Our customers tend machine tools by hand: they open a door, swap a part and close the door again. We want to offer them a six-axis collaborative robot arm on a low stand, with a two-finger gripper, at 3,000 a year.

1. It carries 10 kg at the tool face, gripper included, and reaches 1,300 mm from the shoulder axis to the last wrist axis. It may have to wait there, loaded, for ten minutes.
2. Each axis turns at least 300° either way. The elbow may stop at 150° either side of straight.
3. Base and shoulder turn at 100°/s or more, the other axes at 150°/s or more.
4. It returns to a taught point within ±0.2 mm.
5. It works beside people without a fence. It notices contact and stops, and it holds its load when power is cut. A joint can be freed by hand without power.
6. Arm, stand and gripper weigh at most 37 kg.
7. The stand is at most 230 mm across and lifts the arm's foot at least 50 mm. Four M8 bolts on a 170 mm circle come up through the table. Without the stand, the foot fits our plates: the same bolt pattern and two 8 mm dowels opposite each other on that circle.
8. Tool face to ISO 9409-1-50-4-M6, with an eight-pin M8 connector: 24 V at 0.6 A, two digital inputs, two outputs, two analogue inputs.
9. The gripper holds handles and round parts of 12 to 30 mm with at least 120 N.
10. Our control box supplies 48 V DC, fused at 15 A, and an RS-485 bus through one 9 mm cable. Average draw is 350 W at most.
11. IP54, with nothing between foot and tool face that catches a sleeve.
12. A fitter can change a joint on site with hand tools.

We have a general machine shop, an assembly hall and a test bay. Regional suppliers cover casting, forging, sheet metal, plastics, rubber, heat treatment, coating, electronics and catalogue drive parts.

The designer's answer:

## What 10 kg at 1.3 m asks of each axis

The payload alone puts 10 × 9.81 × 1.3 = 128 N m on the shoulder. With the arm's own links I estimate 252 N m there, 119 N m at the elbow and 19 N m at the first wrist axis. Movement comes on top, so the controller's limits are 330, 150 and 56 N m.

The links are 612 and 572.3 mm long. The wrist adds 115.7 mm, which makes 1,300 mm.

## Choosing the layout

| Question | Options | Outcome |
|---|---|---|
| Drive | Motor without a gear | At 16 kPa in a 120 mm air gap, 252 N m needs a motor 0.70 m long. Out |
| | Planetary gear, 3 arcmin of play | 1.1 mm at the tool. Out |
| | Strain wave gear, 101:1 | Chosen |
| Upper arm | Tube 70 × 3 | Bends 1.7 mm at the tool under the payload. Out |
| | Tube 108 × 3 | 0.44 mm. Chosen |
| Wrist | Motors in the forearm, with shafts to a compact wrist | Nested shafts and bevel gears, and no exchangeable joint. Out |
| | Three equal joints, offset from each other | Chosen |
| Brake | Friction brake, lifted by a magnet | The magnet must overcome the full clamping spring, 280 N at the shoulder. Out |
| | Pin in the path of a star | The magnet works against about 0.6 N. Chosen |
| Wires | Loop outside the arm | Catches sleeves. Out |
| | Through the joint axes | Chosen |

Three joint sizes serve six axes: 151 mm across for base and shoulder, 118 for the elbow, 90 for the wrist. Each is a T-shaped housing with a turning output at one end, a lid at the other and a port at the side for a neighbouring link. The forearm steps back 134.8 mm beside the upper arm, so the elbow folds to 168° before wrist and shoulder meet, or to 162° with the wrist turned as drawn, where its last joint meets the shoulder first.

## Torque, gear and brake, joint by joint

The motor's lasting torque counts through the gear at 75%: for the large joint, 3.6 × 101 × 0.75 = 273 N m, rated 270.

| N m at the joint | Large | Medium | Small |
|---|---|---|---|
| Stretched, loaded arm | 252 | 119 | 19 |
| Controller's limit | 330 | 150 | 56 |
| Motor, lasting | 270 | 140 | 37 |
| Gear, average / repeated peak | 281 / 433 | 140 / 204 | 51 / 70 |
| Brake slips at | 407 | 188 | 66 |

At 120°/s the large motor runs at 2,020 rpm of its 2,100. At 180°/s the others run at 3,030 of 3,100.

The gear's crossed roller bearing carries the output. The hollow motor shaft turns in two ball bearings. The rear one is held both ways and takes the gear's thrust; the front one floats on a wave spring.

The brake star sits between two friction discs on the motor shaft. In the large joint 280 N squeezes them: 2 × 0.4 × 280 × 0.018 = 4.0 N m, or 407 N m at the joint. The slip spares the gear in a hard stop: at the lining's highest friction, 0.45, it comes at 458 N m, above the repeated peak but under the gear's momentary 841. A spring lifts the pin when power fails. Pressing the solenoid's plunger frees the joint.

## Sensing position and contact

A 1,000-line disc on each motor shaft serves the motor control. An 18-bit absolute ring reads the output behind the gear; one step is 2π × 1,300 / 262,144 = 0.03 mm at full reach. Contact is inferred from motor current, which saves six torque sensors but sees gear friction too. A second processor on each drive board must permit the supply of gate driver and brake solenoid.

## Joints that come apart from outside

Screws driven from inside would mean stripping a joint to remove it. Instead, ten hexagon screws stand in each port. The neighbouring link's rim has keyholes: it passes over the heads, twists under them and is tightened through a gap with a spanner. The screws are M6, M4 or M3. A radial screw fixes the angle, and a plug in one elbow keyhole stops that joint twisting off.

At the turning seams a PTFE slide ring and a stretched rubber ring cover the gap. Rubber gaskets cover it at the tube ends.

## Wires through turning joints

A steel tube runs from each output back through the motor shaft, with bores of 22, 17 and 12 mm. Power wires and bus pair lie loose in it, so each twists by itself, and slide on rounded nylon bushes; at the tool end a rubber bush grips them. Two AWG18 pairs reach the shoulder, one AWG16 pair the elbow and one AWG18 pair the wrists. The boards are chained, so only one harness runs from joint to joint.

## Pieces, materials and processes

| Pieces | Material | Process and what it asks |
|---|---|---|
| Six housings, elbow corner | A356 | Gravity die cast round a sand core, machined, painted. Milling the base housing from solid would start with a 10 kg block. Threads are long, as the castings are not aged |
| Arm tubes | 6063-T6 | Drawn tube, sawn, bored at the ends, anodised |
| Riser, bracket, end rings, flanges, adapter, grease walls | 6061-T6 | Turned, with milling where needed |
| Motor shafts | 42CrMo4 | Turned from hollow bar, seal track hardened, ground |
| Wire tubes | Stainless 303 | Turned from drawn tube |
| Brake stars, pins | Stainless 420 | Cut from sheet, or turned; hardened |
| Cooling plates | 5052-H32 | Cut from sheet, bored, tapped |
| Lids | PP | Injection moulded, with draft and walls mostly 2 mm thick |
| Lid gaskets | Foam | Die cut |
| Slide rings | PTFE | Turned |
| Flat rings, tube gaskets, finger pads | NBR | Compression moulded |
| Fingers | 6063-T6 | Sawn from an extruded angle, drilled |

Gears, frameless motors, bearings, seals, solenoids, encoders and the gripper are bought. The drive and tool boards are our own layouts on FR4.

## Building and servicing

1. Fit the rear bearing and stator in the housing, then the shaft with its rotor.
2. Press in the grease wall; add gear, front bearing, lip seal and output flange.
3. From the rear add brake, cooling plate, board and encoder ring. A chosen shim sets the ring's air gap.
4. Bond and pin the tubes on their end rings.
5. Bolt bracket to riser and couple joint after joint outward.
6. Plug the wires, close the lids, mount the gripper and calibrate.

For service, a lid gives access to board, plugs and brake release. At the wrists the plug housings must come off before the wires pass the tube.

## Check against the brief

| Need | Verdict |
|---|---|
| 10 kg, 1,300 mm | Reach met, by the sum above. The load isn't shown yet: a part in the fingers lies 129 mm beyond the tool face and adds about 12 N m, which brings the shoulder to 264 of its lasting 270 N m, and the links' weight is estimated. The joints must be weighed and the sum repeated; if it fails, the large motor needs a longer stack |
| Ten minutes' wait, loaded | Within the limits by the sum, but by under a tenth, so a test with hot motors has to show it. The elbow motor needs 119 / (101 × 0.75) = 1.57 N m. With a stack of 19 mm that would be about 18.5 kPa in its air gap; a closed motor gives about 16 for long. Its stack is therefore 26 mm long, for 18.5 × 19 / 26 = 13.5 kPa, or 14.9 with the part in the fingers (119 + 12 = 131 N m). It is wound for 3,100 rpm, as the turns of the shorter stack would end at 3,100 × 19 / 26 = 2,265, or 135°/s. The shoulder stays within its lasting torque only by the estimate above |
| Range | Met by the joints: ±360°, elbow ±168°, or 162° one way with the wrist turned as drawn. The table, or what it stands on, stops the shoulder sooner |
| Speed | Met: 120 and 180°/s |
| ±0.2 mm | To be tested |
| Contact stop | To be tested |
| Holding, hand release | Missed until the drive boards have their relays: by calculation the brakes hold an arm at rest (the tightest, the elbow's, worn and at a friction of 0.35, gives 155 N m against 131), but the tool may first drop 50 mm unslowed (see brake travel). Release needs the lid off, and the shorted motor then lets the joint turn only slowly, so the push it takes is to be tested. Catching a joint at full speed is to be tested: at the wrists a spoke passes every 6.6 ms, and the pin needs about 7 to rise. It rises as the relay closes, so spokes may knock it back until the shorted motor has slowed the joint (see brake travel), and both must survive that |
| 37 kg | Met by estimate: 29.2 for the arm, 2.9 for the stand and 1.3 for the gripper make 33.4 kg. Relays and covers must fit in the 3.6 kg left |
| Stand, foot | Met: 206 mm across, 60 mm high, both patterns fit |
| Tool face, connector | Met: four M6 and a 6 mm pin on 50 mm, recess 31.5 mm, boss 63 mm; eight pins for 24 V, ground and the six signals, from a 0.6 A converter |
| Gripper | Met: 140 N, opens to 38 mm |
| Supply | 48 V and bus met; 350 W average to be tested |
| IP54 | To be tested: the couplings' faces meet without a sealing ring, and the table closes the open foot |
| Nothing to catch | Missed at both ends: the cable gland on the bracket and the gripper's plug and cable loop at the tool flange stand out. Met between them. A smooth cover must close round each, clear of the first wrist joint. Their shape and fastening have to be worked out: at the tool there is only the room between the plug, 42 + 19 = 61 mm from the axis, and that joint's housing at 115.7 − 45 = 70.7 mm; at the bracket the cable must get out, with the stand or without it |
| Joint change | Met with hand tools: spanners of 10, 7 and 5.5 mm reach the coupling screws through gaps of 6.5, 5 and 4.5 mm, over heads 5.6, 3.6 and 2.5 mm high |
| 3,000 a year | Not shown: that is 18,000 joints, and the machining and assembly hours have to be worked out |

These points stay open:

- **Brake travel.** From rest, the star may turn 120° before the pin catches it. That is 1.2° at the shoulder, up to 27 mm at full reach. The elbow's two-spoke star allows 1.8°. With elbow and wrist the tool can drop 27 + 21 + 2 = 50 mm, perhaps onto a hand. When power fails, a relay on each drive board must therefore short the motor's windings, so that the joint turns slowly until the pin catches; how hard the arm then lands has to be measured, and also whether the short, which the brake's slip doesn't limit, keeps the gear under its repeated peak at full speed. The current that each shorted motor drives has to be worked out first, then the relay's contacts and its place on the board.
- **Shared power.** One large joint at lasting torque and full speed draws 15.7 A, so the control box must be set to limit the power of all axes together. The buyer has yet to say whether it can.
- **No stops, no turn counter.** Software guards the wires against overtwisting, and an unpowered joint may be moved by half a turn at most. Beyond that the stored turn is wrong and the wires may be overtwisted. The drive boards therefore need a counter that runs without power, unless the buyer agrees to the half turn, which is still to be asked.
- **Grip.** With 1.3 kg of gripper, 8.7 kg is left for the part. At a friction of 0.5 the pads slip at 140 N, only 1.6 times its weight. For jolts and oil the trade asks about 4, so above 140 / (4 × 9.81) = 3.6 kg the fingers must reach under the part.

The model that follows has neither the relays nor the covers yet, and both hold up its release. So does the missing turn counter, unless the buyer agrees to the half turn. Fingers for heavy parts are missing too, as their shape depends on the customer's parts; until it has them, it must grip nothing above 3.6 kg.

design.py (build123d, millimetres) builds the pieces and their assembly, and ends with product, the parts list, where each made piece names the folder of its shop programs. Its other words: bodies: what moves as one, the first standing still; joins: how the copies of a body hold; joints: a tree, each at 0 in the pose drawn; stops: copies that meet at the end of a range; couples: gears, screws, belts and cables; followers: pushed along until they touch; springs: their two ends; order: each copy with the way it comes from, and how far; show: about six seconds of the product at work; stands: false if it is held, hung or bolted down; mounted: what a wall, door or bench holds; yearly: how many are made in a year; spec: the ratings, loads, sizes and flows of such a product; drives: what moves each axis; tools: tool points with their payload; harnesses: wires and cables with their ends, holds and runs, cut to length. Part 1 of 3:

FILE: design.py
"""Six-axis collaborative arm, 10 kg at 1300 mm, on a riser, with a two-finger gripper."""

import math
from dataclasses import dataclass
from functools import cache

from build123d import *


# ---- Links
SHOULDER_HEIGHT = 127.3
SHOULDER_OFFSET = 176
UPPER_ARM = 612
ELBOW_OFFSET = 134.8
FOREARM = 572.3
WRIST_OFFSET = 115.7
TOOL_OFFSET = 92.2

# ---- Pose
CABLE_BEARING = 95  # where the base's gland points, from +x
UPPER_ARM_RISE = 61
FOREARM_FALL = 39.7
TOOL_SWING = 22
ELBOW_LIMIT = 168

# ---- Fits and threads
SLIP = 0.05
BOND = 0.05
PRESS = 0.04
BEARING_FIT = 0.01  # over size on the ground journals, under size on the wire tube
PILOT_PLAY = 0.15
EDGE = 0.5
PITCH = {2: 0.4, 2.5: 0.45, 3: 0.5, 4: 0.7, 5: 0.8, 6: 1, 8: 1.25, 16: 1.5}
CAP_HEAD = {2.5: (4.5, 2), 3: (5.5, 2.5), 4: (7, 3), 5: (8.5, 4), 6: (10, 5), 8: (13, 6)}  # ISO 4762: head, key
HEX_HEAD = {3: (5.5, 2, 6, 0.5), 4: (7, 2.8, 8, 0.8), 6: (10, 4, 11, 1.6)}  # ISO 4017: flats, height; washer, thickness
PAN_HEAD, TORX = (5.6, 2.4), (2.8, 2, 1.2)  # ISO 14583 M3; its T10 recess: across and between the lobes, depth

# ---- Keyhole couplings
KEYHOLE = {  # thread: wide end, slot, twist, rim, gap for the spanner, screw length, thread depth, depth of the port's ring
    3: (6.8, 3.4, 8, 2.5, 4.5, 10, 8.2, 10.2),
    4: (8.5, 4.5, 9, 3, 5, 12, 10.2, 12.7),
    6: (12, 6.6, 10, 3.5, 6.5, 16, 14.2, 17.3),
}
COUPLING_SCREWS, LOCKED_KEYHOLE = 10, 2
SPIGOT = 5
SPIGOT_WALL = 3
SOCKET = SPIGOT + 1
ALIGN_BACK = 3  # alignment screw behind the face
ALIGN_SPOT = 8
ALIGN_SINK = 0.8
NOTCH = 3.1
SLIDE_WALL, SLIDE_LIP, SLIDE_LAP, SLIDE_PLAY = 0.8, 1.2, 1.5, 0.3  # the slide ring's wall, its lengths on the flange's and the housing's land, its end play
SEAM_STEP = 1.7  # both lands lie this far under the housing's skin
GASKET_WALL, STRETCH = 1.5, 1.01  # a seat's diameter over the moulded bore of its flat ring or tube gasket, so that the rubber still grips when warm
COLLAR, PLUG, PLUG_WALL = 2, 30, 4
NECK_RELIEF, NECK_FILLET = 3.5, 2  # an end ring's neck is this much under its pilot, so that the root radius clears the keyholes
HUB_RELIEF, HUB_FILLET = 4.5, 3  # the same for the neck of the large output flange
TUBE_BORED = 1  # the seats are bored this much over the drawn bore
TUBE_PIN, TUBE_PIN_WALL, TUBE_PIN_LENGTH, TUBE_PIN_DEPTH, TUBE_PIN_AT = 4, 0.75, 8, 8.5, 7
TIE_MOUNT, TIE_BRIDGE = 9.5, 4


@dataclass(frozen=True)
class Coupling:
    """Ten hexagon screws in a port, and the keyhole rim that twists under their heads. z = 0 is the port's face, +x the alignment screw."""

    port: float
    rim_d: float
    circle: float
    pilot: float
    m: int
    bore: float = 0  # of a tube's end ring
    thicker: float = 0  # added to the rim
    shallower: float = 0  # taken off the threads, where the gear's grease room lies behind them

    def __post_init__(self):
        wide, slot, twist, rim, gap, screw, depth, ring = KEYHOLE[self.m]
        rim += self.thicker
        depth -= self.shallower
        vars(self).update(wide=wide, slot=slot, rim=rim, gap=gap, screw=screw, depth=depth, neck=rim + gap, ring=ring,
                          twist=math.degrees(2 * twist / self.circle), angles=[(k + 0.5) * 360 / COUPLING_SCREWS for k in range(COUPLING_SCREWS)])


LARGE_SEAM = Coupling(port=147, rim_d=150, circle=134, pilot=120, m=6)
MEDIUM_SEAM = Coupling(port=118, rim_d=119, circle=105, pilot=95, m=4)
SMALL_SEAM = Coupling(port=87, rim_d=88, circle=78, pilot=70, m=3, bore=60)
SHOULDER_END = Coupling(port=128, rim_d=125, circle=110, pilot=97, m=6, bore=80, thicker=1, shallower=1)
ELBOW_END = Coupling(port=114, rim_d=113, circle=101, pilot=91, m=4, bore=77)
FOREARM_END = Coupling(port=104, rim_d=101, circle=90, pilot=80, m=4, bore=63, thicker=1)

# ---- What all joints share
RATIO = 101
GEAR_SCREWS, OUTPUT_SCREWS = 12, 16
GEAR_PILOT = 1.5
FLEX_WALL = 0.6
AIR_GAP = 0.6
ROTOR_RING, ROTOR_HUB, ROTOR_WEB = 7, 2.5, 5  # the large rotor: magnets with their yoke, and the hub and web that carry them
BEARING_WIDTH, TUBE_BEARING_WIDTH = 7, 4
WAVE_SPRING, WAVE_ROOM = 1.8, 1.6
BEARING_LIP = 1.5
CLIP, CLIP_WALL, CLIP_GROOVE, CLIP_DEPTH = 0.8, 2.2, 0.9, 0.5  # single-turn retaining rings; on a shaft, three groove depths or more of land lie behind them
SHAFT_SEAL, GREASE_WEB, GREASE_RIM = 4, 1.2, 4
LINING, LINING_WIDTH, TAIL_FLAT, SPRING_CONE = 1, 5, 0.8, 0.15  # the brake's friction discs, the flats that drive them, each disc spring's fitted rise
STAR, LINING_CLEAR = 2, 0.8
CODE_PLATE, DISC_SCREW, DISC_SCREW_DOWN = 0.5, 4, 1.6
PIN_D, PIN_LENGTH, PIN_CLEAR, STROKE, ROD_D = 6, 12, 0.8, 3, 2
GUIDE_D, GUIDE_LENGTH, SPRING_POCKET = 10, 10, 6.2  # the pin's guide is a DIN 179 bush, n6 in H7
SPRING_D, SPRING_WIRE, SPRING_FITTED, SPRING_FREE, SPRING_COILS = 5, 0.3, 4.5, 9.5, 6
SOLENOID_D, SOLENOID_LENGTH, SOLENOID_NOSE, ARMATURE = 11, 15, 6, 7
BOSS, BOSS_LEDGE = 12, 0.4  # the cast bosses under the cooling plate, and what the cutter leaves of them at the wall
GUARD = (20, 3, 8)  # the wall between brake star and motor leads: wide, thick, high
SHORT_PILLAR, POST_FLATS, PILLAR_STUD, POST_THREAD, BOSS_THREAD = 12, 5, 10, 7, 8
PAD_D, PAD, RIB, BRAKE_RIB = 7, 1, 8, 15
PLATE, SPACER, BOARD = 4, 3.5, 1.6
LEAD_HOLE, LEAD_WINDOW, WINDOW, WIRE_NOTCH = 10, 8, 10, 14
READER_GAP, CHIP, MAGNET_GAP, MAGNET_RING = 1, 1, 0.5, 3.5
SET_SCREW, RING_SLOT, RING_SHIM = 6, 1.5, 1  # the shim as drawn; it is chosen from 0.1 to 1.9
BOARD_DOWEL, BOARD_DOWEL_LENGTH, BOARD_DOWEL_ANGLES = 2, 10, (160, 20)
BUSH_WALL, BUSH_HEAD, BUSH_GRIP, BUSH_LENGTH, BUSH_BARB = 1, 1.5, 6.4, 8.5, 0.35  # the snap bushes in the wire tube's mouths
WIRE_GRIP, WIRE_GRIP_BORE, WIRE_GRIP_DEPTH, WIRE_GRIP_SQUEEZE = 6, 3, 6, 0.3
FET_HEIGHT, PHASE_PITCH = 1, 3.96  # the motor socket is a JST VH
LID_WALL, LID_BEAD, LID_SCOOP = 2, (1.6, 1.6), 7.5
LID_SKIRT, LID_PLAY = 3.5, 0.25  # the bead runs on down over the gasket and the housing's rim
LID_GASKET, LID_GASKET_ROOM = 2, 1.35
LID_ROWS = ((0.02, 0.995, 0), (0.3, 0.98, 0.3), (0.55, 0.957, 0.45), (0.78, 0.915, 0.65), (0.93, 0.85, 0.88), (1, 0.75, 1))  # height, width, fall of the inside
LABEL_PROUD, LABEL_CORNER, BEAD_ROUND = 0.8, 3, 0.9


@dataclass(frozen=True)
class Size:
    """One size of joint. z runs from the output to the lid, x out of the side port; the two axes cross at the origin."""

    name: str
    d: float
    out: float  # output face
    seam: Coupling
    rim: float  # where the slanted lid seat crosses the axis
    slant: float
    top: float
    saddle: float  # the lid's skirt keeps this far from the side port's axis
    post_r: float
    post_angles: tuple
    pillar: float  # this and all below
    wall: float
    hub: float
    gear: tuple  # frame size, outside, screw circle, thread, length, bearing width, brim, screw length
    spline: tuple  # flexspline; circular spline's outside, width, screw circle, screw length
    motor: tuple  # outside, bore, stack, winding head, slots, poles
    shelf: float
    tube: float
    tube_bearing: float
    brake_angle: float
    lead_angle: float
    key_angle: float  # from here a straight key reaches both encoders' set screws
    tie_posts: tuple  # the pillars that take the wires from the side port and from the wire tube
    clutch: tuple  # a disc spring's thickness, free height and N as fitted
    star: tuple  # the brake star's spokes: number, root, tip, fillet
    board_angles: tuple
    bridge: tuple  # a power transistor's length, how far it lies from the motor socket; that socket's pins a phase, radius and angle

    def __post_init__(self):
        s = vars(self)
        s.update(zip(("frame", "gear_d", "gear_circle", "m", "gear_length", "race", "brim", "gear_screw"), self.gear))
        s.update(zip(("flex_d", "spline_d", "spline_width", "spline_circle", "output_screw"), self.spline))
        s.update(zip(("stator_d", "stator_bore", "stack", "winding", "slots", "poles"), self.motor))
        s.update(zip(("fet", "fet_x", "phase_pins"), self.bridge))
        s.update(seam_land=self.d - 2 * SEAM_STEP, tube_bore=self.tube - 3, tube_start=-self.out - SPIGOT - 1)
        s.update(shaft_bore=self.tube + 2, tail=self.tube + 6, journal=self.tube + 10, cam_seat=self.tube + 12, rotor_seat=self.tube + 15, bearing=self.tube + 22)
        s.update(disc_d=self.tube + 32, ring_d=self.tube + 14, room_r=self.d / 2 - self.wall, pin_r=self.stator_d / 2 + 3)
        s.update(plate_r=self.room_r - 2, board_r=self.room_r - 2.5, screw_r=self.room_r - 7, optic_r=self.disc_d / 2 - 3.5, chip_r=self.tube / 2 + 5)
        s.update(star_r=self.pin_r - ROD_D / 2 - 0.5, lining_d=self.tail + 2 * LINING_WIDTH, seal_land=self.cam_seat + 3, ring_seat=self.tube - 1)
        s.update(boss_r=self.star_r + 1, tie_angles=[self.post_angles[k] for k in self.tie_posts])
        s.update(notch_r=self.room_r - 5, lead_way=(self.room_r + self.boss_r + GUARD[1]) / 2, gear_start=15 * (len(self.post_angles) != 4))
        s.update(power_r=0.72 * self.board_r, bus_r=0.48 * self.board_r, socket_angles=[a + 32 for a in self.tie_angles])
        s.update(motor_socket=polar(*self.bridge[3:])[:2], brake_socket=(0.64 * self.board_r, self.brake_angle + 30))
        s.update(front=self.seam.neck - self.out, spline_z=self.hub - self.out)
        s.update(seat=self.spline_z + self.gear_length)
        s.update(race_z=self.seat - self.brim - self.race, stack_z=self.seat + 1 + self.winding)
        s.update(bulkhead=self.stack_z + self.stack + self.winding + 1, lead_floor=self.stack_z + self.stack + 0.5, seal_z=self.seat - GREASE_WEB - SHAFT_SEAL)
        s.update(bearing_z=self.bulkhead + 2, bearing_top=self.bulkhead + 2 + BEARING_WIDTH)
        s.update(back=self.bearing_top + BEARING_LIP)
        s.update(star_z=self.back + LINING_CLEAR + LINING, plate_z=self.back + BOSS)
        s.update(spring_z=self.star_z + STAR + LINING, clip_z=self.star_z + STAR + LINING + 3 * (self.clutch[0] + SPRING_CONE), guide_z=self.star_z - PIN_CLEAR - GUIDE_LENGTH)
        s.update(disc_z=self.clip_z + CLIP, shaft_end=self.plate_z - 1, pin_z=self.star_z - PIN_CLEAR - PIN_LENGTH, board_z=self.plate_z + PLATE + SPACER)
        s.update(ring_z=self.board_z + BOARD + CHIP + MAGNET_GAP, boss_z=self.plate_z + PLATE + self.pillar)
        s.update(tube_end=self.ring_z + MAGNET_RING + RING_SHIM, code_hub=self.shaft_end - self.disc_z)


LARGE = Size("Large", d=151, out=89.3, seam=LARGE_SEAM, rim=48, slant=20, top=87, saddle=79, post_r=60, post_angles=(30, 90, 150, 210, 270, 330), pillar=40, wall=4.5, hub=14.5,
             gear=(32, 142, 132, 5, 42, 23, 4, 40), spline=(82, 110, 14, 100, 25), motor=(108, 76, 26, 7, 18, 16), shelf=13, tube=25, tube_bearing=32,
             brake_angle=120, lead_angle=240, key_angle=165, tie_posts=(0, 2), clutch=(0.6, 1.45, 280), star=(3, 13, 2.5, 5), board_angles=(76, 196, 312), bridge=(6, 6.2, 2, 40, -16))
MEDIUM = Size("Medium", d=118, out=78, seam=MEDIUM_SEAM, rim=37.5, slant=20, top=68, saddle=63, post_r=48, post_angles=(45, 135, 225, 315), pillar=25, wall=4, hub=11.5,
              gear=(25, 110, 102, 4, 34, 20, 3, 35), spline=(64, 85, 10, 77, 20), motor=(85, 54, 26, 5.5, 12, 10), shelf=11, tube=20, tube_bearing=27,
              brake_angle=105, lead_angle=255, key_angle=190, tie_posts=(0, 1), clutch=(0.5, 1.2, 150), star=(2, 12, 3, 6), board_angles=(70, 200, 295), bridge=(6, 6.2, 2, 33.5, -24))
SMALL = Size("Small", d=90, out=61.7, seam=SMALL_SEAM, rim=29, slant=21, top=56, saddle=51, post_r=35.5, post_angles=(60, 180, 300), pillar=22, wall=3.5, hub=10,
             gear=(17, 80, 74, 3, 26.5, 17, 2.5, 30), spline=(44, 60, 6.5, 54, 16), motor=(60, 40, 12, 4.5, 12, 10), shelf=9.5, tube=15, tube_bearing=21,
             brake_angle=120, lead_angle=240, key_angle=167, tie_posts=(0, 1), clutch=(0.4, 0.9, 63), star=(3, 13, 2.5, 5), board_angles=(76, 196, 320), bridge=(3.3, 4.5, 1, 25, -24))


@dataclass(frozen=True)
class Port:
    """A housing's side port: its coupling, how far its face lies from the axis, and its blend into the barrel."""

    coupling: Coupling
    reach: float
    blend: float


BASE_PORT = Port(LARGE_SEAM, SHOULDER_OFFSET - LARGE.out, 5.5)
SHOULDER_PORT = Port(SHOULDER_END, 87, 11)
ELBOW_PORT = Port(ELBOW_END, 70, 5.5)
CORNER_PORT = Port(FOREARM_END, 67, 4.5)
WRIST_PORT = Port(SMALL_SEAM, WRIST_OFFSET - SMALL.out, 8)
CORNER_FACE = ELBOW_OFFSET - MEDIUM.out
CORNER_PILLARS = {45: SHORT_PILLAR, 135: LARGE.pillar, 225: LARGE.pillar, 315: SHORT_PILLAR}
EAR, EAR_THREAD, CAST_FILLET = 13, 11, 2.5
CAST_STEP = 3  # a cored bore is this much under the machined one

# ---- Tubes: outside, wall, length between the ports
UPPER_TUBE = (108, 3, UPPER_ARM - SHOULDER_PORT.reach - ELBOW_PORT.reach)
FORE_TUBE = (85, 2.5, FOREARM - CORNER_PORT.reach - WRIST_PORT.reach)

# ---- Base
RISER_D, RISER_BORE, RISER = 206, 140, 60
FOOT_D, FOOT, FOOT_CONE, FOOT_CIRCLE, FOOT_HOLE, FOOT_SCOOP = 190, 8, 20, 170, 8.5, 18
FOOT_ANGLES, FOOT_THREAD, DOWEL, DOWEL_DEPTH = (45, 135, 225, 315), 20, 8, 10
BRACKET = SHOULDER_HEIGHT - LARGE.out
BRACKET_ALIGN = 36
DOWEL_SLOT = (DOWEL + 1, DOWEL + 0.02)  # long, wide: under the gland, it takes up the scatter of the two dowels' distance
GLAND_Z, GLAND_SEAT, GLAND_SPOT, GLAND_ELBOW, GLAND_LENGTH, GLAND_BORE = 24, 73, 24, 26, 66, 11
CABLE_D, GLAND_DROOP, GLAND_HEXAGON = 9, 8, (20, 5)
EARTH_R, EARTH_ANGLE, EARTH_THREAD, EARTH_LUG = 64, -72, 6.5, 0.8

# ---- Tool flange, to ISO 9409-1-50-4-M6
TOOL_LENGTH = TOOL_OFFSET - SMALL.out
TOOL_BOSS, TOOL_BOSS_LENGTH, TOOL_CHAMFER = 63, 6.5, 3
TOOL_RECESS, TOOL_RECESS_DEPTH, TOOL_CIRCLE, TOOL_THREAD, TOOL_PIN = 31.5, 6, 50, 10, 6
TOOL_SINK = 7
TOOL_ROOM, TOOL_SCREW_DEPTH = 17, 4.5
TOOL_FLAT, TOOL_FLAT_WIDTH, TOOL_SOCKET_Z, TOOL_SOCKET = 42, 11, -12.5, 9
SOCKET_SEAL, SOCKET_SEAL_ROOM = (10.6, 8, 1), 0.8
TOOL_BOARD_R, TOOL_BOARD_EDGE, TOOL_SCREW_R, TOOL_SCREW_ANGLES = 33, 20, 28.5, (68, 180, 292)
TOOL_INLET, TOOL_OUTLET = (-19.5, 0), (11, -18)
TOOL_LINES = {"AI0": "white", "AI1": "brown", "IN1": "green", "IN0": "yellow", "+24V": "grey", "OUT1": "pink", "OUT0": "blue", "GND": "red"}  # pins 1 to 8 of the M8 socket

# ---- Gripper
ADAPTER_D, ADAPTER = 71, 14
ADAPTER_SPIGOT, ADAPTER_GRIP, ADAPTER_BORE, ADAPTER_FLOOR = 38, 14, 24, 7.5
ADAPTER_SLOT = (TOOL_PIN + 1, TOOL_PIN + 0.02)  # long, wide: the tool flange's recess centres the adapter, and the dowel only clocks it
CONE_SCREW, CONE_SEAT, CONE_PILOT, CONE_DRAW, CONE_ANGLES = (6, 16), 6.2, (2.5, 4), 0.2, (45, 135, 225, 315)  # the seats lie nearer the adapter's face than the screws
GRIPPER_NECK, GRIPPER_FLARE, GRIPPER_LENGTH, GRIPPER_HEAD = 36, 56, 93, (88, 55, 6)
BELLOWS = (84, 52, 6)
JAW, JAW_AT, JAW_TRAVEL = (12, 26, 9), 16, (-5, 14)
FINGER, FINGER_FOOT, FINGER_BLADE, FINGER_SCREWS = 22, 4, 4, 16
FINGER_PAD, FINGER_VEE = (18, 3), (7, 2)  # high, thick; the groove's width and depth

UP = (Align.CENTER, Align.CENTER, Align.MIN)
DOWN = (Align.CENTER, Align.CENTER, Align.MAX)


# ---- Helpers
def polar(r, angle, z=0):
    return (r * math.cos(math.radians(angle)), r * math.sin(math.radians(angle)), z)


def around(count, start=0):
    return [start + k * 360 / count for k in range(count)]


def lands(z, *steps, bore=False, edge=EDGE):
    """An outline of (diameter, z) from z upward through steps of (diameter, up to z), with a lead-in on each corner that stands out."""
    way, points = (-1 if bore else 1), []
    for k, (d, end) in enumerate(steps):
        first, last = (min(edge, 0.3 * way * (d - steps[n][0])) if 0 <= n < len(steps) else edge for n in (k - 1, k + 1))
        points += [(d - 2 * way * first, z), (d, z + first)] if first > 0 else [(d, z)]
        points += [(d, end - last), (d - 2 * way * last, end)] if last > 0 else [(d, end)]
        z = end
    return points


def half_section(outside, inside=None):
    """The sketch that revolves into a round piece."""
    inside = inside or [(0, outside[0][1]), (0, outside[-1][1])]
    with BuildSketch(Plane.XZ) as sketch:
        Polygon(*[(-d / 2, z) for d, z in inside + outside[::-1]], align=None)
    return sketch.sketch


def band(outside, inside, z0, z1):
    return half_section([(outside, z0), (outside, z1)], [(inside, z0), (inside, z1)])


def tapped(m, depth):
    """A thread at each current location, with the tap drill two pitches deeper."""
    Cylinder(m / 2, depth, align=DOWN, mode=Mode.SUBTRACT)
    Cylinder((m - PITCH[m]) / 2, depth + 2 * PITCH[m], align=DOWN, mode=Mode.SUBTRACT)


def slanted(z, angle):
    return Plane(origin=(0, 0, z), x_dir=(math.cos(math.radians(angle)), 0, math.sin(math.radians(angle))), z_dir=(-math.sin(math.radians(angle)), 0, math.cos(math.radians(angle))))


def oval(r, z, angle):
    """Where a plane at that slant cuts a cylinder of radius r."""
    with BuildSketch(slanted(z, angle)) as sketch:
        Ellipse(r / math.cos(math.radians(angle)), r)
    return sketch.sketch


def port_face(port):
    return Plane(origin=(port.reach, 0, 0), x_dir=(0, 0, 1), z_dir=(1, 0, 0))


def align_seat(outside):
    return Location((outside / 2 - ALIGN_SINK, 0, -ALIGN_BACK), (0, 90, 0))


def coupling_holes(c, face, outside):
    """The ten threads and the alignment screw's seat of a port whose face lies at that location."""
    with Locations(*[face * Pos(polar(c.circle / 2, a)) for a in c.angles]):
        tapped(c.m, c.depth)
    with Locations(face * align_seat(outside)):
        Cylinder(ALIGN_SPOT / 2, 10, align=UP, mode=Mode.SUBTRACT)
        Cylinder(1.5, (outside - c.pilot) / 2 + 1, align=DOWN, mode=Mode.SUBTRACT)


def keyholes(c):
    """The keyholes of a rim, and the notch in its spigot for the alignment screw."""
    with BuildSketch() as sketch:
        for a in c.angles:
            SlotArc(Edge.make_circle(c.circle / 2, start_angle=a, end_angle=a + c.twist), c.slot)
            with Locations(polar(c.circle / 2, a + c.twist)):
                Circle(c.wide / 2)
    extrude(sketch.sketch, c.rim, dir=(0, 0, 1), mode=Mode.SUBTRACT)
    with Locations((c.pilot / 2, 0, -1)):
        Box(2 * PLUG_WALL + 2, NOTCH, SPIGOT, align=DOWN, mode=Mode.SUBTRACT)


def neck_groove(c, relief, radius):
    """The sketch that revolves into the room for the screw heads behind a rim, with the neck's root radii."""
    with BuildSketch(Plane.XZ) as groove:
        with Locations(((relief - c.pilot) / 2, c.rim)):
            Rectangle(c.rim_d - c.pilot, c.gap, align=(Align.MAX, Align.MIN))
        fillet(groove.vertices().group_by(Axis.X)[-1], radius)
    return groove.sketch


# ---- Castings
def tee(s, port, front, stock=0):
    """The outside of a housing: barrel, blended side port, slanted lid seat. stock is left on the three end faces."""
    with BuildPart() as body:
        revolve(band(s.d, 0, front - stock, s.d), Axis.Z)
        with BuildSketch(Plane(origin=(0, 0, 0), x_dir=(0, 0, -1), z_dir=(1, 0, 0))):
            Circle(port.coupling.port / 2)
        extrude(amount=port.reach + stock)
        fillet([e for e in body.edges() if e.geom_type not in (GeomType.LINE, GeomType.CIRCLE)], port.blend)
        split(bisect_by=slanted(s.rim, s.slant).offset(stock), keep=Keep.BOTTOM)
    return body.part


def port_room(s, port, stock=0, past=1):
    """The hollow of a side port, behind the ring that takes the screws"""
    c, hollow = port.coupling, port.coupling.port - 2 * s.wall
    mouth = [(c.pilot - CAST_STEP, past)] if stock else [(c.pilot - CAST_STEP, -SOCKET), (c.pilot, -SOCKET), (c.pilot, -EDGE), (c.pilot + 2 * (EDGE + past), past)]
    with BuildPart() as room:
        revolve(port_face(port).location * half_section([(hollow, -port.reach), (hollow, -c.ring - 3), (c.pilot - CAST_STEP, -c.ring), *mouth]), Axis.X)
    return room.part


def housing_bores(s):
    """Seal, gear pilot, stator, winding room, bearing and shaft bores as (diameter, up to z)"""
    return [(s.gear_d + 1, s.seat - 8), (s.gear_d, s.seat), (s.stator_d + BOND, s.stack_z + s.stack), (s.stator_d - 3, s.bulkhead),
            (s.bearing, s.bearing_top), (s.bearing - 5, s.back)]


def housing_room(s, port, stock=0, past=1):
    """All that is hollow in a joint housing: the bores in front of the bulkhead, and the room round the motor's cup"""
    floor, (wide, thick, high) = s.seat + s.shelf, GUARD
    with BuildPart() as cup:
        revolve(band(s.d - 1, 0, -s.d, floor), Axis.Z)
        with BuildSketch(Plane.XY.offset(floor)) as ribbed:
            Circle(s.stator_d / 2 + s.wall)
            for angle, width in [(a, RIB) for a in s.post_angles] + [(s.brake_angle, BRAKE_RIB)]:
                Rectangle(s.room_r + 1, width, align=(Align.MIN, Align.CENTER), rotation=angle)
            fillet([v for v in ribbed.vertices() if math.hypot(v.X, v.Y) < s.room_r and abs(v.Y) > 1], CAST_FILLET)
        extrude(amount=s.back - floor)
        with BuildSketch(Plane.XY.offset(s.back)):
            with PolarLocations(s.boss_r, len(s.post_angles), s.post_angles[0]):
                Rectangle(s.room_r + 1 - s.boss_r, RIB, align=(Align.MIN, Align.CENTER))
        extrude(amount=BOSS + CAST_STEP / 2)
        with BuildSketch(Plane.XY.offset(floor)):
            Circle(s.boss_r + thick)
            Circle(s.boss_r, mode=Mode.SUBTRACT)
            Rectangle(s.room_r, wide, align=(Align.MIN, Align.CENTER), rotation=s.lead_angle, mode=Mode.INTERSECT)
        extrude(amount=s.back + high - floor)
        with BuildSketch(Plane(origin=polar(s.stator_d / 2 - 6, s.lead_angle, s.lead_floor + LEAD_WINDOW / 2), x_dir=(0, 0, 1), z_dir=polar(1, s.lead_angle))):
            RectangleRounded(LEAD_WINDOW, LEAD_HOLE, CAST_FILLET)
        extrude(amount=s.room_r - s.stator_d / 2 + 6, mode=Mode.SUBTRACT)  # the motor leads come out here, behind the guard
    bores, z = [], s.front - past
    for d, end in housing_bores(s):
        bores += [(d - 2 * stock, z), (d - 2 * stock, z := end - stock * (end < s.back))]
    with BuildPart() as passage:
        add(port_room(s, port, stock, past))
        add(cup.part, mode=Mode.SUBTRACT)
        Cylinder(s.room_r - CAST_FILLET - 0.5, 2 * s.d, mode=Mode.SUBTRACT)
    with BuildPart() as room:
        revolve(band(2 * s.room_r, 0, floor - 1, s.top + past), Axis.Z)
        add(cup.part, mode=Mode.SUBTRACT)
        fillet([e for e in room.edges().filter_by(Axis.Z) if math.hypot(e.center().X, e.center().Y) > s.room_r - 0.1 and abs(e.center().Y) > 1], CAST_FILLET)
        fillet(room.edges().group_by(Axis.Z)[0], CAST_FILLET - 0.5)
        add(passage.part)
        revolve(half_section(bores), Axis.Z)
    return room.part


def bore_mouths(s):
    return [(s.gear_d + 1, s.front), (s.stator_d + BOND, s.seat), (s.bearing, s.bulkhead)]


def boss_room(s, stock=0):
    """Within this, the bosses rise above the low side of the lid seat."""
    return band(2 * s.room_r - 1, 0, s.back - 1, s.plate_z + stock)


def seat_inside(s):
    """The milled lid seat ends at this radius."""
    return s.room_r - 1.5


def bearing_groove(s):
    return s.bearing + 2 * CLIP_DEPTH, s.bearing_z - CLIP_GROOVE, s.bearing_z


def seam_rebate(s):
    """The land on the housing's nose that the slide ring runs on."""
    end = s.front + SLIDE_LAP + SLIDE_PLAY
    return [(s.seam_land - 0.6, s.front), (s.seam_land, s.front + 0.3), (s.seam_land, end), (s.d + 2, end)]


def make_housing(s, port):
    with BuildPart() as housing:
        revolve(boss_room(s), Axis.Z)
        extrude(oval(seat_inside(s), s.rim, s.slant), s.d, both=True, mode=Mode.INTERSECT)
        add(tee(s, port, s.front))
        add(housing_room(s, port), mode=Mode.SUBTRACT)
        for d, z in bore_mouths(s):
            revolve(half_section([(d + 2 * EDGE, z), (d - 2 * EDGE, z + 2 * EDGE)]), Axis.Z, mode=Mode.SUBTRACT)
        revolve(band(2 * (s.room_r - BOSS_LEDGE), 0, s.plate_z, s.plate_z + CAST_STEP), Axis.Z, mode=Mode.SUBTRACT)
        revolve(half_section([(s.d + 2, s.front)], seam_rebate(s)), Axis.Z, mode=Mode.SUBTRACT)
        groove, *span = bearing_groove(s)
        revolve(band(groove, 0, *span), Axis.Z, mode=Mode.SUBTRACT)
        coupling_holes(port.coupling, port_face(port).location, port.coupling.port)
        with Locations(*[Location(polar(s.gear_circle / 2, a, s.seat), (180, 0, 0)) for a in around(GEAR_SCREWS, s.gear_start)]):
            Cylinder(s.m / 2, s.shelf + 1, align=DOWN, mode=Mode.SUBTRACT)
        with Locations(*[polar(s.post_r, a, s.plate_z) for a in s.post_angles]):
            tapped(3, BOSS_THREAD)
        with Locations(polar(s.pin_r, s.brake_angle, s.pin_z - SPRING_FITTED)):
            Cylinder(SPRING_POCKET / 2, PIN_LENGTH + SPRING_FITTED, align=UP, mode=Mode.SUBTRACT)
        with Locations(polar(s.pin_r, s.brake_angle, s.guide_z)):
            Cylinder(GUIDE_D / 2, GUIDE_LENGTH, align=UP, mode=Mode.SUBTRACT)
    return housing.part


CORNER_COUPLING = Location(Plane(origin=(0, 0, -CORNER_FACE), x_dir=(0, 1, 0), z_dir=(0, 0, -1)))


def counterpart_room(stock=0, past=1):
    """The hollow of the unpowered corner, with four ears for the lid's pillars"""
    s, c = MEDIUM, MEDIUM_SEAM
    mouth = [(c.pilot - CAST_STEP, -past)] if stock else [(c.pilot + 2 * (EDGE + past), -past), (c.pilot, EDGE), (c.pilot, SOCKET), (c.pilot - CAST_STEP, SOCKET)]
    with BuildPart() as room:
        add(port_room(s, CORNER_PORT, stock, past))
        revolve(band(s.d - 1, 0, -s.d, c.ring - CORNER_FACE), Axis.Z, mode=Mode.SUBTRACT)
        revolve(half_section([(d, z - CORNER_FACE) for d, z in (*mouth, (c.pilot - CAST_STEP, c.ring), (2 * s.room_r, c.ring))] + [(2 * s.room_r, s.top + past)]), Axis.Z)
        for angle, pillar in CORNER_PILLARS.items():
            with BuildSketch(Plane.XY.offset(s.boss_z - pillar - PAD)):
                with Locations(polar(s.post_r + 6, angle)):
                    SlotCenterToCenter(12, RIB + 1, rotation=angle)
            extrude(amount=-EAR, mode=Mode.SUBTRACT)
            with Locations(polar(s.post_r, angle, s.boss_z - pillar - PAD)):
                Cylinder(PAD_D / 2, PAD + stock, align=UP, mode=Mode.SUBTRACT)
    return room.part


def make_elbow_counterpart():
    with BuildPart() as corner:
        add(tee(MEDIUM, CORNER_PORT, -CORNER_FACE))
        add(counterpart_room(), mode=Mode.SUBTRACT)
        coupling_holes(FOREARM_END, port_face(CORNER_PORT).location, FOREARM_END.port)
        coupling_holes(MEDIUM_SEAM, CORNER_COUPLING, MEDIUM.d)
        with Locations(*[polar(MEDIUM.post_r, a, MEDIUM.boss_z - pillar) for a, pillar in CORNER_PILLARS.items()]):
            tapped(3, EAR_THREAD)
    return corner.part


# ---- Lids
def lid_seat(s):
    return s.rim + LID_GASKET_ROOM / math.cos(math.radians(s.slant))


def lid_dome(s, wall=0, proud=0):
    """A loft from the slanted rim to the level crown; with wall, the room inside it."""
    rows = [(-0.1, LID_ROWS[0][1] + 0.005, 0), *LID_ROWS[1:]] if wall else LID_ROWS
    lean = lambda h: math.degrees(math.atan(math.tan(math.radians(s.slant)) * (1 - h)))
    with BuildPart() as dome:
        loft([oval(k * s.d / 2 + proud - wall * (1 - 0.5 * fall**2), lid_seat(s) + (s.top - lid_seat(s)) * h - wall * fall, lean(h)) for h, k, fall in rows])
    return dome.part


def scoop(s, angle, width, z):
    """A drafted notch round a lid screw, open to the outside."""
    with BuildPart() as notch:
        for height, grown in ((z, 0), (s.top + 1, 1)):
            with BuildSketch(Plane.XY.offset(height)):
                with Locations(polar(s.post_r + 10, angle)):
                    SlotCenterToCenter(20, width + grown, rotation=angle)
        loft()
    return notch.part


@cache
def lid_outside(s):
    proud, high = LID_BEAD
    low = lid_seat(s) - s.d / 2 * math.tan(math.radians(s.slant))
    with BuildPart() as label:
        with BuildSketch(Plane.YZ) as field:
            with Locations((0, low)):
                Trapezoid(0.34 * s.d, 0.5 * (s.top - low), 86, align=(Align.CENTER, Align.MIN))
            fillet(field.vertices().group_by(Axis.Y)[-1], LABEL_CORNER)
        extrude(amount=-s.d)
        add(lid_dome(s, proud=LABEL_PROUD), mode=Mode.INTERSECT)
    with BuildPart() as lid:
        loft([oval(s.d / 2 + proud, lid_seat(s) - LID_SKIRT, s.slant), oval(s.d / 2 + proud - 0.1, lid_seat(s) + high, s.slant)])
        fillet(lid.faces().filter_by(GeomType.PLANE).sort_by(Axis.Z)[-1].edges(), BEAD_ROUND)
        add(lid_dome(s))
        add(label.part)
        for angle in s.post_angles:
            add(scoop(s, angle, LID_SCOOP, s.boss_z + LID_WALL), mode=Mode.SUBTRACT)
        with Locations(*[polar(s.post_r, a, s.boss_z) for a in s.post_angles]):
            Cylinder(1.7, LID_WALL, align=UP, mode=Mode.SUBTRACT)
    return lid.part


@cache
def lid_inside(s):
    """The room under the dome, and that in the skirt, which centres the lid on the housing and runs out at the side port."""
    seat, edge = lid_seat(s), lid_seat(s) - LID_SKIRT - 1
    with BuildPart() as skirt:
        extrude(oval(0.75 * s.d, edge, s.slant), seat - edge, dir=(0, 0, 1))
        with BuildSketch(Plane.YZ):
            Circle(s.saddle)
            with Locations((0, s.rim)):
                Rectangle(2 * s.d, s.d, align=(Align.CENTER, Align.MIN), mode=Mode.INTERSECT)
        extrude(amount=s.d, mode=Mode.INTERSECT)
        loft([oval(s.d / 2 + LID_PLAY + 0.1, edge, s.slant), oval(s.d / 2 + LID_PLAY, seat, s.slant)])
    with BuildPart() as room:
        add(lid_dome(s, LID_WALL))
        for angle in s.post_angles:
            add(scoop(s, angle, LID_SCOOP + 1.6 * LID_WALL, s.boss_z), mode=Mode.SUBTRACT)
        add(skirt.part)
    return room.part


def make_lid(s):
    with BuildPart() as lid:
        add(lid_outside(s))
        add(lid_inside(s), mode=Mode.SUBTRACT)
    return lid.part


def gasket_axes(s):
    return [(r / math.cos(math.radians(s.slant)), r) for r in (s.d / 2 - 0.3, s.room_r)]


def make_lid_gasket(s):
    outer, inner = gasket_axes(s)
    with BuildPart() as gasket:
        with BuildSketch():
            Ellipse(*outer)
            Ellipse(*inner, mode=Mode.SUBTRACT)
        extrude(amount=LID_GASKET)
    return gasket.part


# ---- Seams and tubes
def slide_ring_outline(s):
    start, end = s.seam.rim - SLIDE_LIP, s.seam.neck + SLIDE_LAP
    return lands(start, (s.d - 1, s.seam.rim), (s.seam_land + 2 * SLIDE_WALL, end), edge=0), [(s.seam_land, start), (s.seam_land, end)]


def make_slide_ring(s):
    """Bridges the screw gap: the stretched flat ring draws it down on the flange's land and on the housing's.
    The fitter scarfs it with a knife, so that it opens round the seam and follows the lands; drawn and turned as a closed ring"""
    with BuildPart() as ring:
        revolve(half_section(*slide_ring_outline(s)), Axis.Z)
    return ring.part


def flat_ring_outline(s):
    inside = [(d / STRETCH, z) for d, z in slide_ring_outline(s)[0][2:]]
    return [(s.d, z) for _, z in inside], inside


def make_flat_ring(s):
    """Drawn at its free size: stretched on, it lies on the slide ring."""
    with BuildPart() as ring:
        revolve(half_section(*flat_ring_outline(s)), Axis.Z)
    return ring.part


def tube_gasket_outline(c, tube):
    top, bore = c.neck + 1, tube[0] / STRETCH
    if c is SMALL_SEAM:
        return [(c.rim_d, c.rim), (c.rim_d, top)], [(bore, c.rim), (bore, top)]
    d = c.rim_d + 2 * GASKET_WALL
    return [(d, 0), (d, top - 1), (d - 2, top)], [(c.rim_d / STRETCH, 0), (c.rim_d / STRETCH, top - GASKET_WALL), (bore, top - GASKET_WALL), (bore, top)]


def make_tube_gasket(c, tube):
    with BuildPart() as gasket:
        revolve(half_section(*tube_gasket_outline(c, tube)), Axis.Z)
    return gasket.part


def tube_seat(tube):
    return tube[0] - 2 * tube[1] + TUBE_BORED


def tube_pin_seats(tube, z):
    return [Rot(0, 0, a) * Location((tube[0] / 2, 0, z), (0, 90, 0)) for a in around(2)]


def cross_holes(tube, *levels):
    """For the spring pins that clock an end ring in its tube and back up the bond. They end blind in the ring, so no water gets in by a pin's bore."""
    with Locations(*[seat for z in levels for seat in tube_pin_seats(tube, z)]):
        Hole(TUBE_PIN / 2, TUBE_PIN_DEPTH)


def end_ring_outline(c, tube):
    """Before the neck is grooved."""
    (d, wall, _), collar = tube, c.neck + COLLAR
    return (lands(-SPIGOT, (c.pilot - PILOT_PLAY, 0), (c.rim_d, c.rim), (d, collar), (tube_seat(tube) - 2 * BOND, collar + PLUG), edge=0.3),
            lands(-SPIGOT, (c.pilot - 2 * PLUG_WALL, 0), (c.bore, collar + TUBE_PIN_AT + TUBE_PIN), (d - 2 * wall - 5, collar + PLUG), bore=True))


def make_end_ring(c, tube):
    """Bonded and pinned into a tube's end. The loaded arm, swung over, puts 48 MPa each way on the neck's root at the shoulder, and 35 at the forearm"""
    with BuildPart() as ring:
        revolve(half_section(*end_ring_outline(c, tube)), Axis.Z)
        revolve(neck_groove(c, NECK_RELIEF, NECK_FILLET), Axis.Z, mode=Mode.SUBTRACT)
        keyholes(c)
        cross_holes(tube, c.neck + COLLAR + TUBE_PIN_AT)
    return ring.part


def tube_outline(tube, first, second):
    d, wall, span = tube
    length = span - first.neck - second.neck - 2 * COLLAR
    end = [(tube_seat(tube) + 2 * EDGE, 0), (tube_seat(tube), EDGE), (tube_seat(tube), PLUG + 1), (d - 2 * wall, PLUG + 2)]
    return [(d, 0), (d, length)], end + [(bore, length - z) for bore, z in end[::-1]]


def make_tube(tube, first, second):
    outside, inside = tube_outline(tube, first, second)
    with BuildPart() as pipe:
        revolve(half_section(outside, inside), Axis.Z)
        cross_holes(tube, TUBE_PIN_AT, outside[-1][1] - TUBE_PIN_AT)
    return pipe.part


def locking_piece_outline():
    return lands(0, (ELBOW_END.wide - 2 * BOND, ELBOW_END.rim + 1.5), edge=0.3), None


def make_locking_piece():
    """Plugs the wide end of one keyhole, so that the elbow can't twist off; pliers pull it by the end that stands out"""
    with BuildPart() as plug:
        revolve(half_section(*locking_piece_outline()), Axis.Z)
    return plug.part


# ---- Made pieces inside a joint
def output_flange_outline(s):
    """Before the large one's neck is grooved: its root radius is cut out of a step behind the rim."""
    c, floor = s.seam, s.hub - BEARING_WIDTH - WAVE_ROOM
    step = [(c.pilot - HUB_RELIEF + 2 * HUB_FILLET, c.rim + HUB_FILLET)] if s is LARGE else []
    return (lands(-SPIGOT, (c.pilot - PILOT_PLAY, 0), (c.rim_d, c.rim - SLIDE_LIP), (s.seam_land, c.rim), *step, (c.pilot, s.hub + GEAR_PILOT), edge=0.3),
            lands(-SPIGOT, (s.tube + 1, floor), (s.bearing, s.hub), (s.spline_d, s.hub + GEAR_PILOT), bore=True))


def output_flange_pocket(s):
    return s.seam.pilot - 2 * SPIGOT_WALL, s.tube + 11


def make_output_flange(s):
    with BuildPart() as flange:
        revolve(half_section(*output_flange_outline(s)), Axis.Z)
        revolve(band(*output_flange_pocket(s), -SPIGOT, 0), Axis.Z, mode=Mode.SUBTRACT)
        if s is LARGE:  # at the base, the whole arm's weight bends this rim
            revolve(neck_groove(s.seam, HUB_RELIEF, HUB_FILLET), Axis.Z, mode=Mode.SUBTRACT)
        keyholes(s.seam)
        with PolarLocations(s.spline_circle / 2, OUTPUT_SCREWS, 180 / OUTPUT_SCREWS):
            Hole((s.m + 0.5) / 2)
    return flange.part


def motor_shaft_outline(s, stock=0):
    start, end, journal = s.spline_z - BEARING_WIDTH, s.shaft_end, s.journal + BEARING_FIT + stock
    outside = lands(start, (journal, s.spline_z), (s.cam_seat + PRESS + stock, s.spline_z + 1 + s.spline_width), (s.seal_land + stock, s.stack_z - 4),
                    (s.rotor_seat + 3, s.stack_z - 1), (s.rotor_seat - BOND, s.stack_z + s.stack + 1), (s.journal + 3, s.bearing_z),
                    (journal, s.star_z - LINING), (s.tail - SLIP, end), edge=0.3)
    return outside, lands(start, (s.shaft_bore, end), bore=True, edge=0.3)


def shaft_grooves(s):
    """Behind the fixed bearing and behind the brake's disc spring: land, floor, from, to."""
    return [(d, d - 2 * CLIP_DEPTH, z + CLIP - CLIP_GROOVE, z + CLIP) for d, z in ((s.journal, s.bearing_top), (s.tail, s.clip_z))]


def make_motor_shaft(s):
    with BuildPart() as shaft:
        revolve(half_section(*motor_shaft_outline(s)), Axis.Z)
        for land, *groove in shaft_grooves(s):
            revolve(band(land + 1, *groove), Axis.Z, mode=Mode.SUBTRACT)
        with Locations((0, 0, s.star_z - LINING)):
            with PolarLocations(s.tail / 2 - TAIL_FLAT, 2):
                Box(2 * TAIL_FLAT, s.tail, BOSS, align=(Align.MIN, Align.CENTER, Align.MIN), mode=Mode.SUBTRACT)
    return shaft.part


def grease_wall_outline(s):
    start, web = s.seal_z - EDGE, s.seat - GREASE_WEB
    return (lands(start, (s.bearing + 3, web), (s.stator_d + 2.5, s.seat), (s.stator_d + BOND + 2 * PRESS, s.seat + GREASE_RIM), edge=0.3),
            lands(start, (s.bearing, web), (s.seal_land + 2, s.seat), (s.stator_d - 3, s.seat + GREASE_RIM), bore=True, edge=0.3))


def make_grease_wall(s):
    """Shuts the gear's grease room off from the motor, and carries the shaft seal."""
    with BuildPart() as wall:
        revolve(half_section(*grease_wall_outline(s)), Axis.Z)
    return wall.part


def wire_tube_outline(s):
    start = s.tube_start
    return (lands(start, (s.tube + 4, start + 1), (s.tube + 1 - BOND, s.spline_z - BEARING_WIDTH - WAVE_ROOM), (s.tube - BEARING_FIT, s.ring_z - RING_SHIM), (s.ring_seat - SLIP, s.tube_end), edge=0.2),
            lands(start, (s.tube_bore, s.tube_end), bore=True, edge=0.3))


def bush_groove(s, side):
    """For the barbs of a wire bush, at the lid's end (1) or the output's (-1): diameter, from, to."""
    mouth = s.tube_end if side > 0 else s.tube_start
    return s.tube_bore + 2 * (BUSH_BARB + SLIP), *sorted(mouth - side * depth for depth in (BUSH_GRIP - SLIP, BUSH_LENGTH - 0.5))


def make_wire_tube(s):
    """The encoder ring stands on a shim on its shoulder, and is clocked by the slot at any height of the shim."""
    with BuildPart() as tube:
        revolve(half_section(*wire_tube_outline(s)), Axis.Z)
        for d, *span in (bush_groove(s, side) for side in (-1, 1)):
            revolve(band(d, 0, *span), Axis.Z, mode=Mode.SUBTRACT)
        with BuildSketch(Plane.YZ):
            with Locations((0, s.ring_z + MAGNET_RING / 2)):
                SlotCenterToCenter(2 * RING_SHIM, RING_SLOT, rotation=90)
        extrude(amount=s.tube, mode=Mode.SUBTRACT)
    return tube.part


def make_brake_star(s):
    """Light, with spokes of even strength, so that one of them stops the star's own swing from top speed: 950 to 1020 MPa, where it yields at 1400."""
    spokes, root, tip, blend = s.star
    with BuildPart() as star:
        with BuildSketch() as outline:
            Circle(s.lining_d / 2)
            with PolarLocations(0, spokes):
                Polygon((0, -root / 2), (s.star_r, -tip / 2), (s.star_r, tip / 2), (0, root / 2), align=None)
            fillet([v for v in outline.vertices() if math.hypot(v.X, v.Y) < s.star_r - 1], blend)
            Circle(s.tail / 2 + 0.1, mode=Mode.SUBTRACT)
        extrude(amount=STAR)
    return star.part


def brake_pin_outline(stock=0):
    return lands(0, (PIN_D - SLIP + stock, PIN_LENGTH), edge=0.3), None


def make_brake_pin():
    """Guided by its hardened bush alone; the solenoid's plunger only bears on its flat end."""
    with BuildPart() as pin:
        revolve(half_section(*brake_pin_outline()), Axis.Z)
    return pin.part


def make_brake_spring():
    with BuildPart() as spring:
        revolve(band(SPRING_D, SPRING_D - 2 * SPRING_WIRE, 0, SPRING_FITTED), Axis.Z)
    return spring.part


def notched_disc(s, r, more=()):
    """A disc with notches (radius, angle, width) that run out to its edge: one for the port's wires, one for the motor's."""
    with BuildSketch() as disc:
        Circle(r)
        for at, angle, width in [(s.notch_r + WIRE_NOTCH / 2 - 3, 0, WIRE_NOTCH), (s.lead_way, s.lead_angle, LEAD_HOLE), *more]:
            with Locations(polar(at + r / 2, angle)):
                SlotCenterToCenter(r, width, rotation=angle, mode=Mode.SUBTRACT)
    return disc.sketch


def plate_blank(s):
    with BuildSketch() as blank:
        add(notched_disc(s, s.plate_r))
        Circle(s.tube_bearing / 2 - 1, mode=Mode.SUBTRACT)
        with Locations(polar(s.optic_r, s.brake_angle)):
            Circle(WINDOW / 2, mode=Mode.SUBTRACT)
    return blank.sketch


def make_cooling_plate(s):
    seat = s.tube_bearing + BOND
    with BuildPart() as plate:
        extrude(plate_blank(s), PLATE)
        revolve(half_section([(seat, 1), (seat, PLATE - 0.3), (seat + 0.6, PLATE)]), Axis.Z, mode=Mode.SUBTRACT)
        with Locations(*[polar(s.post_r, a) for a in s.post_angles]):
            Hole(1.6)
        with Locations(*[polar(s.screw_r, a) for a in s.board_angles]):
            Hole(1.25)
        with Locations(*[polar(s.screw_r, a) for a in BOARD_DOWEL_ANGLES]):
            Hole(BOARD_DOWEL / 2)
        with Locations(polar(s.pin_r, s.brake_angle)):
            Hole(SOLENOID_NOSE / 2)
    return plate.part


def make_drive_board(s):
    """A hole and a slot on two dowels place the encoders' readers."""
    hole, slot = (polar(s.screw_r, a) for a in BOARD_DOWEL_ANGLES)
    with BuildPart() as board:
        extrude(notched_disc(s, s.board_r, [(s.post_r, a, POST_FLATS + 3) for a in s.post_angles] + [(s.pin_r, s.brake_angle, SOLENOID_D + 2)]), BOARD)
        Hole(s.tube / 2 + 1.5)
        with Locations(*[polar(s.screw_r, a) for a in s.board_angles]):
            Hole(1.35)
        with BuildSketch():
            with Locations(hole):
                Circle((BOARD_DOWEL + SLIP) / 2)
            with Locations(slot):
                SlotCenterToCenter(1, BOARD_DOWEL + SLIP)
        extrude(amount=BOARD, mode=Mode.SUBTRACT)
    return board.part


def make_tool_board():
    with BuildPart() as board:
        with BuildSketch():
            Circle(TOOL_BOARD_R)
            with Locations((TOOL_BOARD_EDGE, 0)):
                Rectangle(TOOL_BOARD_R, 2 * TOOL_BOARD_R, align=(Align.MIN, Align.CENTER), mode=Mode.SUBTRACT)
        extrude(amount=BOARD)
        with Locations(*[polar(TOOL_SCREW_R, a) for a in TOOL_SCREW_ANGLES]):
            Hole(1.35)
    return board.part


# ---- Base and tool
def riser_outline():
    return lands(0, (RISER_D, RISER), edge=1), lands(0, (RISER_BORE, RISER), bore=True, edge=1)

def make_riser():
    with BuildPart() as riser:
        revolve(half_section(*riser_outline()), Axis.Z)
        with Locations(*[polar(FOOT_CIRCLE / 2, a, RISER) for a in FOOT_ANGLES], *[Location(polar(FOOT_CIRCLE / 2, a), (180, 0, 0)) for a in FOOT_ANGLES]):
            tapped(8, FOOT_THREAD)  # the lower four take the table's bolts
        with Locations(*[polar(FOOT_CIRCLE / 2, a, RISER) for a in around(2)]):
            Hole(DOWEL / 2, DOWEL_DEPTH + 0.5)
    return riser.part


def bracket_outline():
    d = LARGE_SEAM.rim_d
    return ([(FOOT_D - 1, 0), (FOOT_D, EDGE), (FOOT_D, FOOT + 1), (d, FOOT_CONE), (d, BRACKET - EDGE), (d - 1, BRACKET)],
            lands(0, (d - 14, BRACKET - LARGE_SEAM.ring - 1), (LARGE_SEAM.pilot, BRACKET), bore=True))


BRACKET_COUPLING = Location((0, 0, BRACKET), (0, 0, BRACKET_ALIGN))
EARTH_SEAT = Location(polar(EARTH_R, EARTH_ANGLE, BRACKET - LARGE_SEAM.ring - 1), (180, 0, -EARTH_ANGLE))
GLAND_PLACE = Location(Plane(origin=(GLAND_SEAT, 0, GLAND_Z), x_dir=(0, -1, 0), z_dir=(1, 0, 0))) * Rot(0, 0, GLAND_DROOP)


def make_base_bracket():
    with BuildPart() as bracket:
        revolve(half_section(*bracket_outline()), Axis.Z)
        with BuildSketch(Plane.XY.offset(FOOT)):
            with PolarLocations(FOOT_CIRCLE / 2 + 10, len(FOOT_ANGLES), FOOT_ANGLES[0]):
                SlotCenterToCenter(20, FOOT_SCOOP)
        extrude(amount=FOOT_CONE, mode=Mode.SUBTRACT)
        with Locations(*[polar(FOOT_CIRCLE / 2, a) for a in FOOT_ANGLES]):
            Hole(FOOT_HOLE / 2)
        with Locations((-FOOT_CIRCLE / 2, 0)):
            Hole(DOWEL / 2)
        with BuildSketch():
            with Locations((FOOT_CIRCLE / 2, 0)):
                SlotOverall(*DOWEL_SLOT)
        extrude(amount=FOOT_CONE, mode=Mode.SUBTRACT)
        coupling_holes(LARGE_SEAM, BRACKET_COUPLING, LARGE_SEAM.rim_d)
        with Locations(EARTH_SEAT):
            tapped(3, EARTH_THREAD)
        with Locations(GLAND_PLACE):
            Cylinder(GLAND_SPOT / 2, 25, align=UP, mode=Mode.SUBTRACT)
            Cylinder(8, 16, align=DOWN, mode=Mode.SUBTRACT)  # M16 x 1.5
    return bracket.part


def tool_flange_outline():
    d, shoulder = SMALL_SEAM.rim_d, TOOL_BOSS_LENGTH - TOOL_LENGTH
    outside = [(TOOL_BOSS - 1, -TOOL_LENGTH), (TOOL_BOSS, EDGE - TOOL_LENGTH), (TOOL_BOSS, shoulder), (d - 2 * TOOL_CHAMFER, shoulder), (d, shoulder + TOOL_CHAMFER), (d, -EDGE), (d - 1, 0)]
    floor = TOOL_RECESS_DEPTH - TOOL_LENGTH
    inside = [(TOOL_RECESS + 1, -TOOL_LENGTH), (TOOL_RECESS, EDGE - TOOL_LENGTH), (TOOL_RECESS, floor), (0, floor),
              (0, -TOOL_ROOM), (SMALL_SEAM.pilot, -TOOL_ROOM), (SMALL_SEAM.pilot, -EDGE), (SMALL_SEAM.pilot + 1, 0)]
    return outside, inside


TOOL_SOCKET_PLACE = Location((TOOL_FLAT, 0, TOOL_SOCKET_Z), (0, 90, 0))


def make_tool_flange():
    with BuildPart() as flange:
        revolve(half_section(*tool_flange_outline()), Axis.Z)
        coupling_holes(SMALL_SEAM, Location(), SMALL_SEAM.rim_d)
        with Locations(*[Location(polar(TOOL_CIRCLE / 2, a, -TOOL_LENGTH), (180, 0, 0)) for a in around(4, 45)]):
            tapped(6, TOOL_THREAD)
        with Locations((TOOL_CIRCLE / 2, 0, -TOOL_LENGTH)):
            Hole(TOOL_PIN / 2, TOOL_PIN + 0.5)
        with Locations(*[polar(TOOL_CIRCLE / 2, a, -TOOL_LENGTH) for a in (0, *around(4, 45))]):
            Cone(TOOL_SINK / 2, 0, TOOL_SINK / 2, align=UP, mode=Mode.SUBTRACT)
        with Locations(*[polar(TOOL_SCREW_R, a, -TOOL_ROOM) for a in TOOL_SCREW_ANGLES]):
            tapped(2.5, TOOL_SCREW_DEPTH)
        with Locations(TOOL_SOCKET_PLACE):
            Box(TOOL_FLAT_WIDTH, TOOL_BOSS, 5, align=UP, mode=Mode.SUBTRACT)
            Cylinder(4, 9, align=DOWN, mode=Mode.SUBTRACT)  # M8 x 1
        with Locations(align_seat(SMALL_SEAM.rim_d) * Pos(ALIGN_SPOT / 2, 0)):
            Box(ALIGN_SPOT, ALIGN_SPOT, 5, align=UP, mode=Mode.SUBTRACT)  # the alignment screw's seat runs out into the socket's flat
    return flange.part


def adapter_outline():
    start, end = 1 - TOOL_RECESS_DEPTH, ADAPTER + ADAPTER_GRIP
    return lands(start, (TOOL_RECESS - SLIP, 0), (ADAPTER_D, ADAPTER), (ADAPTER_SPIGOT - PILOT_PLAY, end)), lands(start, (ADAPTER_BORE, end), bore=True)


CONE_SEATS = [Rot(0, 0, a) * Location(((ADAPTER_SPIGOT - PILOT_PLAY) / 2, 0, ADAPTER + ADAPTER_GRIP / 2 - CONE_DRAW), (0, 90, 0)) for a in CONE_ANGLES]


def make_gripper_adapter():
    with BuildPart() as adapter:
        revolve(half_section(*adapter_outline()), Axis.Z)
        with Locations(*[polar(TOOL_CIRCLE / 2, a, ADAPTER) for a in around(4, 45)]):
            CounterBoreHole(3.3, 5.5, ADAPTER - ADAPTER_FLOOR)
        with BuildSketch():
            with Locations((TOOL_CIRCLE / 2, 0)):
                SlotOverall(*ADAPTER_SLOT)
        extrude(amount=ADAPTER, mode=Mode.SUBTRACT)
        with Locations(*CONE_SEATS):
            CounterSinkHole(CONE_PILOT[0] / 2, CONE_SEAT / 2, CONE_PILOT[1], 90)
    return adapter.part


def finger_outline():
    """An angle whose blade carries the pad at -x."""
    inner = JAW_TRAVEL[0] + JAW_AT - FINGER_PAD[1]
    return [(-inner, 0), (JAW[0] / 2, 0), (JAW[0] / 2, FINGER_FOOT), (FINGER_BLADE - inner, FINGER_FOOT), (FINGER_BLADE - inner, FINGER), (-inner, FINGER)]


def make_finger():
    with BuildPart() as finger:
        with BuildSketch(Plane.XZ):
            Polygon(*finger_outline(), align=None)
        extrude(amount=JAW[1] / 2, both=True)
        with GridLocations(0, FINGER_SCREWS, 1, 2):
            Hole(2.25)
    return finger.part


def make_finger_pad():
    """Its groove takes a handle or a round work piece; z = 0 is bonded to the finger."""
    (high, thick), (wide, deep) = FINGER_PAD, FINGER_VEE
    with BuildPart() as pad:
        with BuildSketch():
            RectangleRounded(high, JAW[1], 1)
        extrude(amount=thick)
        with BuildSketch(Plane.XZ):
            Polygon((0, thick - deep), (wide / 2, thick), (-wide / 2, thick), align=None)
        extrude(amount=JAW[1], both=True, mode=Mode.SUBTRACT)
    return pad.part


# ---- Bought units
def roller_vee(s, play):
    """The parting of the crossed roller bearing; its rollers are drawn as a rib of the inner ring"""
    d, middle = s.spline_d + play, s.race_z + s.race / 2
    return [(d, middle - s.m / 2), (d + s.m, middle), (d, middle + s.m / 2)]


def make_output_bearing(s):
    z0, z1, bore = s.race_z, s.race_z + s.race, s.spline_d + 0.1
    with BuildPart() as ring:
        revolve(half_section(lands(z0, (s.gear_d - SLIP, z1)), [(bore, z0), *roller_vee(s, 0.1), (bore, z1)]), Axis.Z)
        with PolarLocations(s.gear_circle / 2, GEAR_SCREWS, s.gear_start):
            Hole((s.m + 0.5) / 2, s.d)
    return ring.part


def make_flexspline(s):
    bore, brim = s.flex_d - 2 * FLEX_WALL, s.seat - s.brim
    with BuildPart() as hat:
        revolve(half_section([(s.flex_d, s.spline_z + 0.5), (s.flex_d, brim), (s.gear_d - SLIP, brim), (s.gear_d - SLIP, s.seat - EDGE), (s.gear_d - 1, s.seat)],
                             [(bore, s.spline_z + 0.5), (bore, brim + FLEX_WALL), (s.spline_d + 4, brim + FLEX_WALL), (s.spline_d + 4, s.seat)]), Axis.Z)
        with PolarLocations(s.gear_circle / 2, GEAR_SCREWS, s.gear_start):
            Hole((s.m + 0.5) / 2, s.d)
    return hat.part


def make_circular_spline(s):
    """With the inner ring of the crossed roller bearing."""
    d, z0, teeth, z1 = s.spline_d - SLIP, s.spline_z, s.spline_z + s.spline_width, s.race_z + s.race - 1
    with BuildPart() as ring:
        revolve(half_section([(d - 1, z0), (d, z0 + EDGE), *roller_vee(s, -SLIP), (d, z1)], [(s.flex_d + 0.2, z0), (s.flex_d + 0.2, teeth), (s.flex_d + 4, teeth), (s.flex_d + 4, z1)]), Axis.Z)
        with Locations(*[polar(s.spline_circle / 2, a, z0) for a in around(OUTPUT_SCREWS, 180 / OUTPUT_SCREWS)]):
            Hole(s.m / 2, 2.6 * s.m)
    return ring.part


def make_wave_generator(s):
    r = s.flex_d / 2 - FLEX_WALL - SLIP
    with BuildPart() as cam:
        with BuildSketch(Plane.XY.offset(s.spline_z + 1)):
            Ellipse(r, r * (1 - 4 / RATIO))
            Circle(s.cam_seat / 2, mode=Mode.SUBTRACT)
        extrude(amount=s.spline_width)
        chamfer(cam.edges().filter_by(GeomType.CIRCLE), 0.3)
        revolve(band(1.78 * r, 1.56 * r, s.spline_z, s.spline_z + 2), Axis.Z, mode=Mode.SUBTRACT)  # the ball track of the flexible bearing
    return cam.part
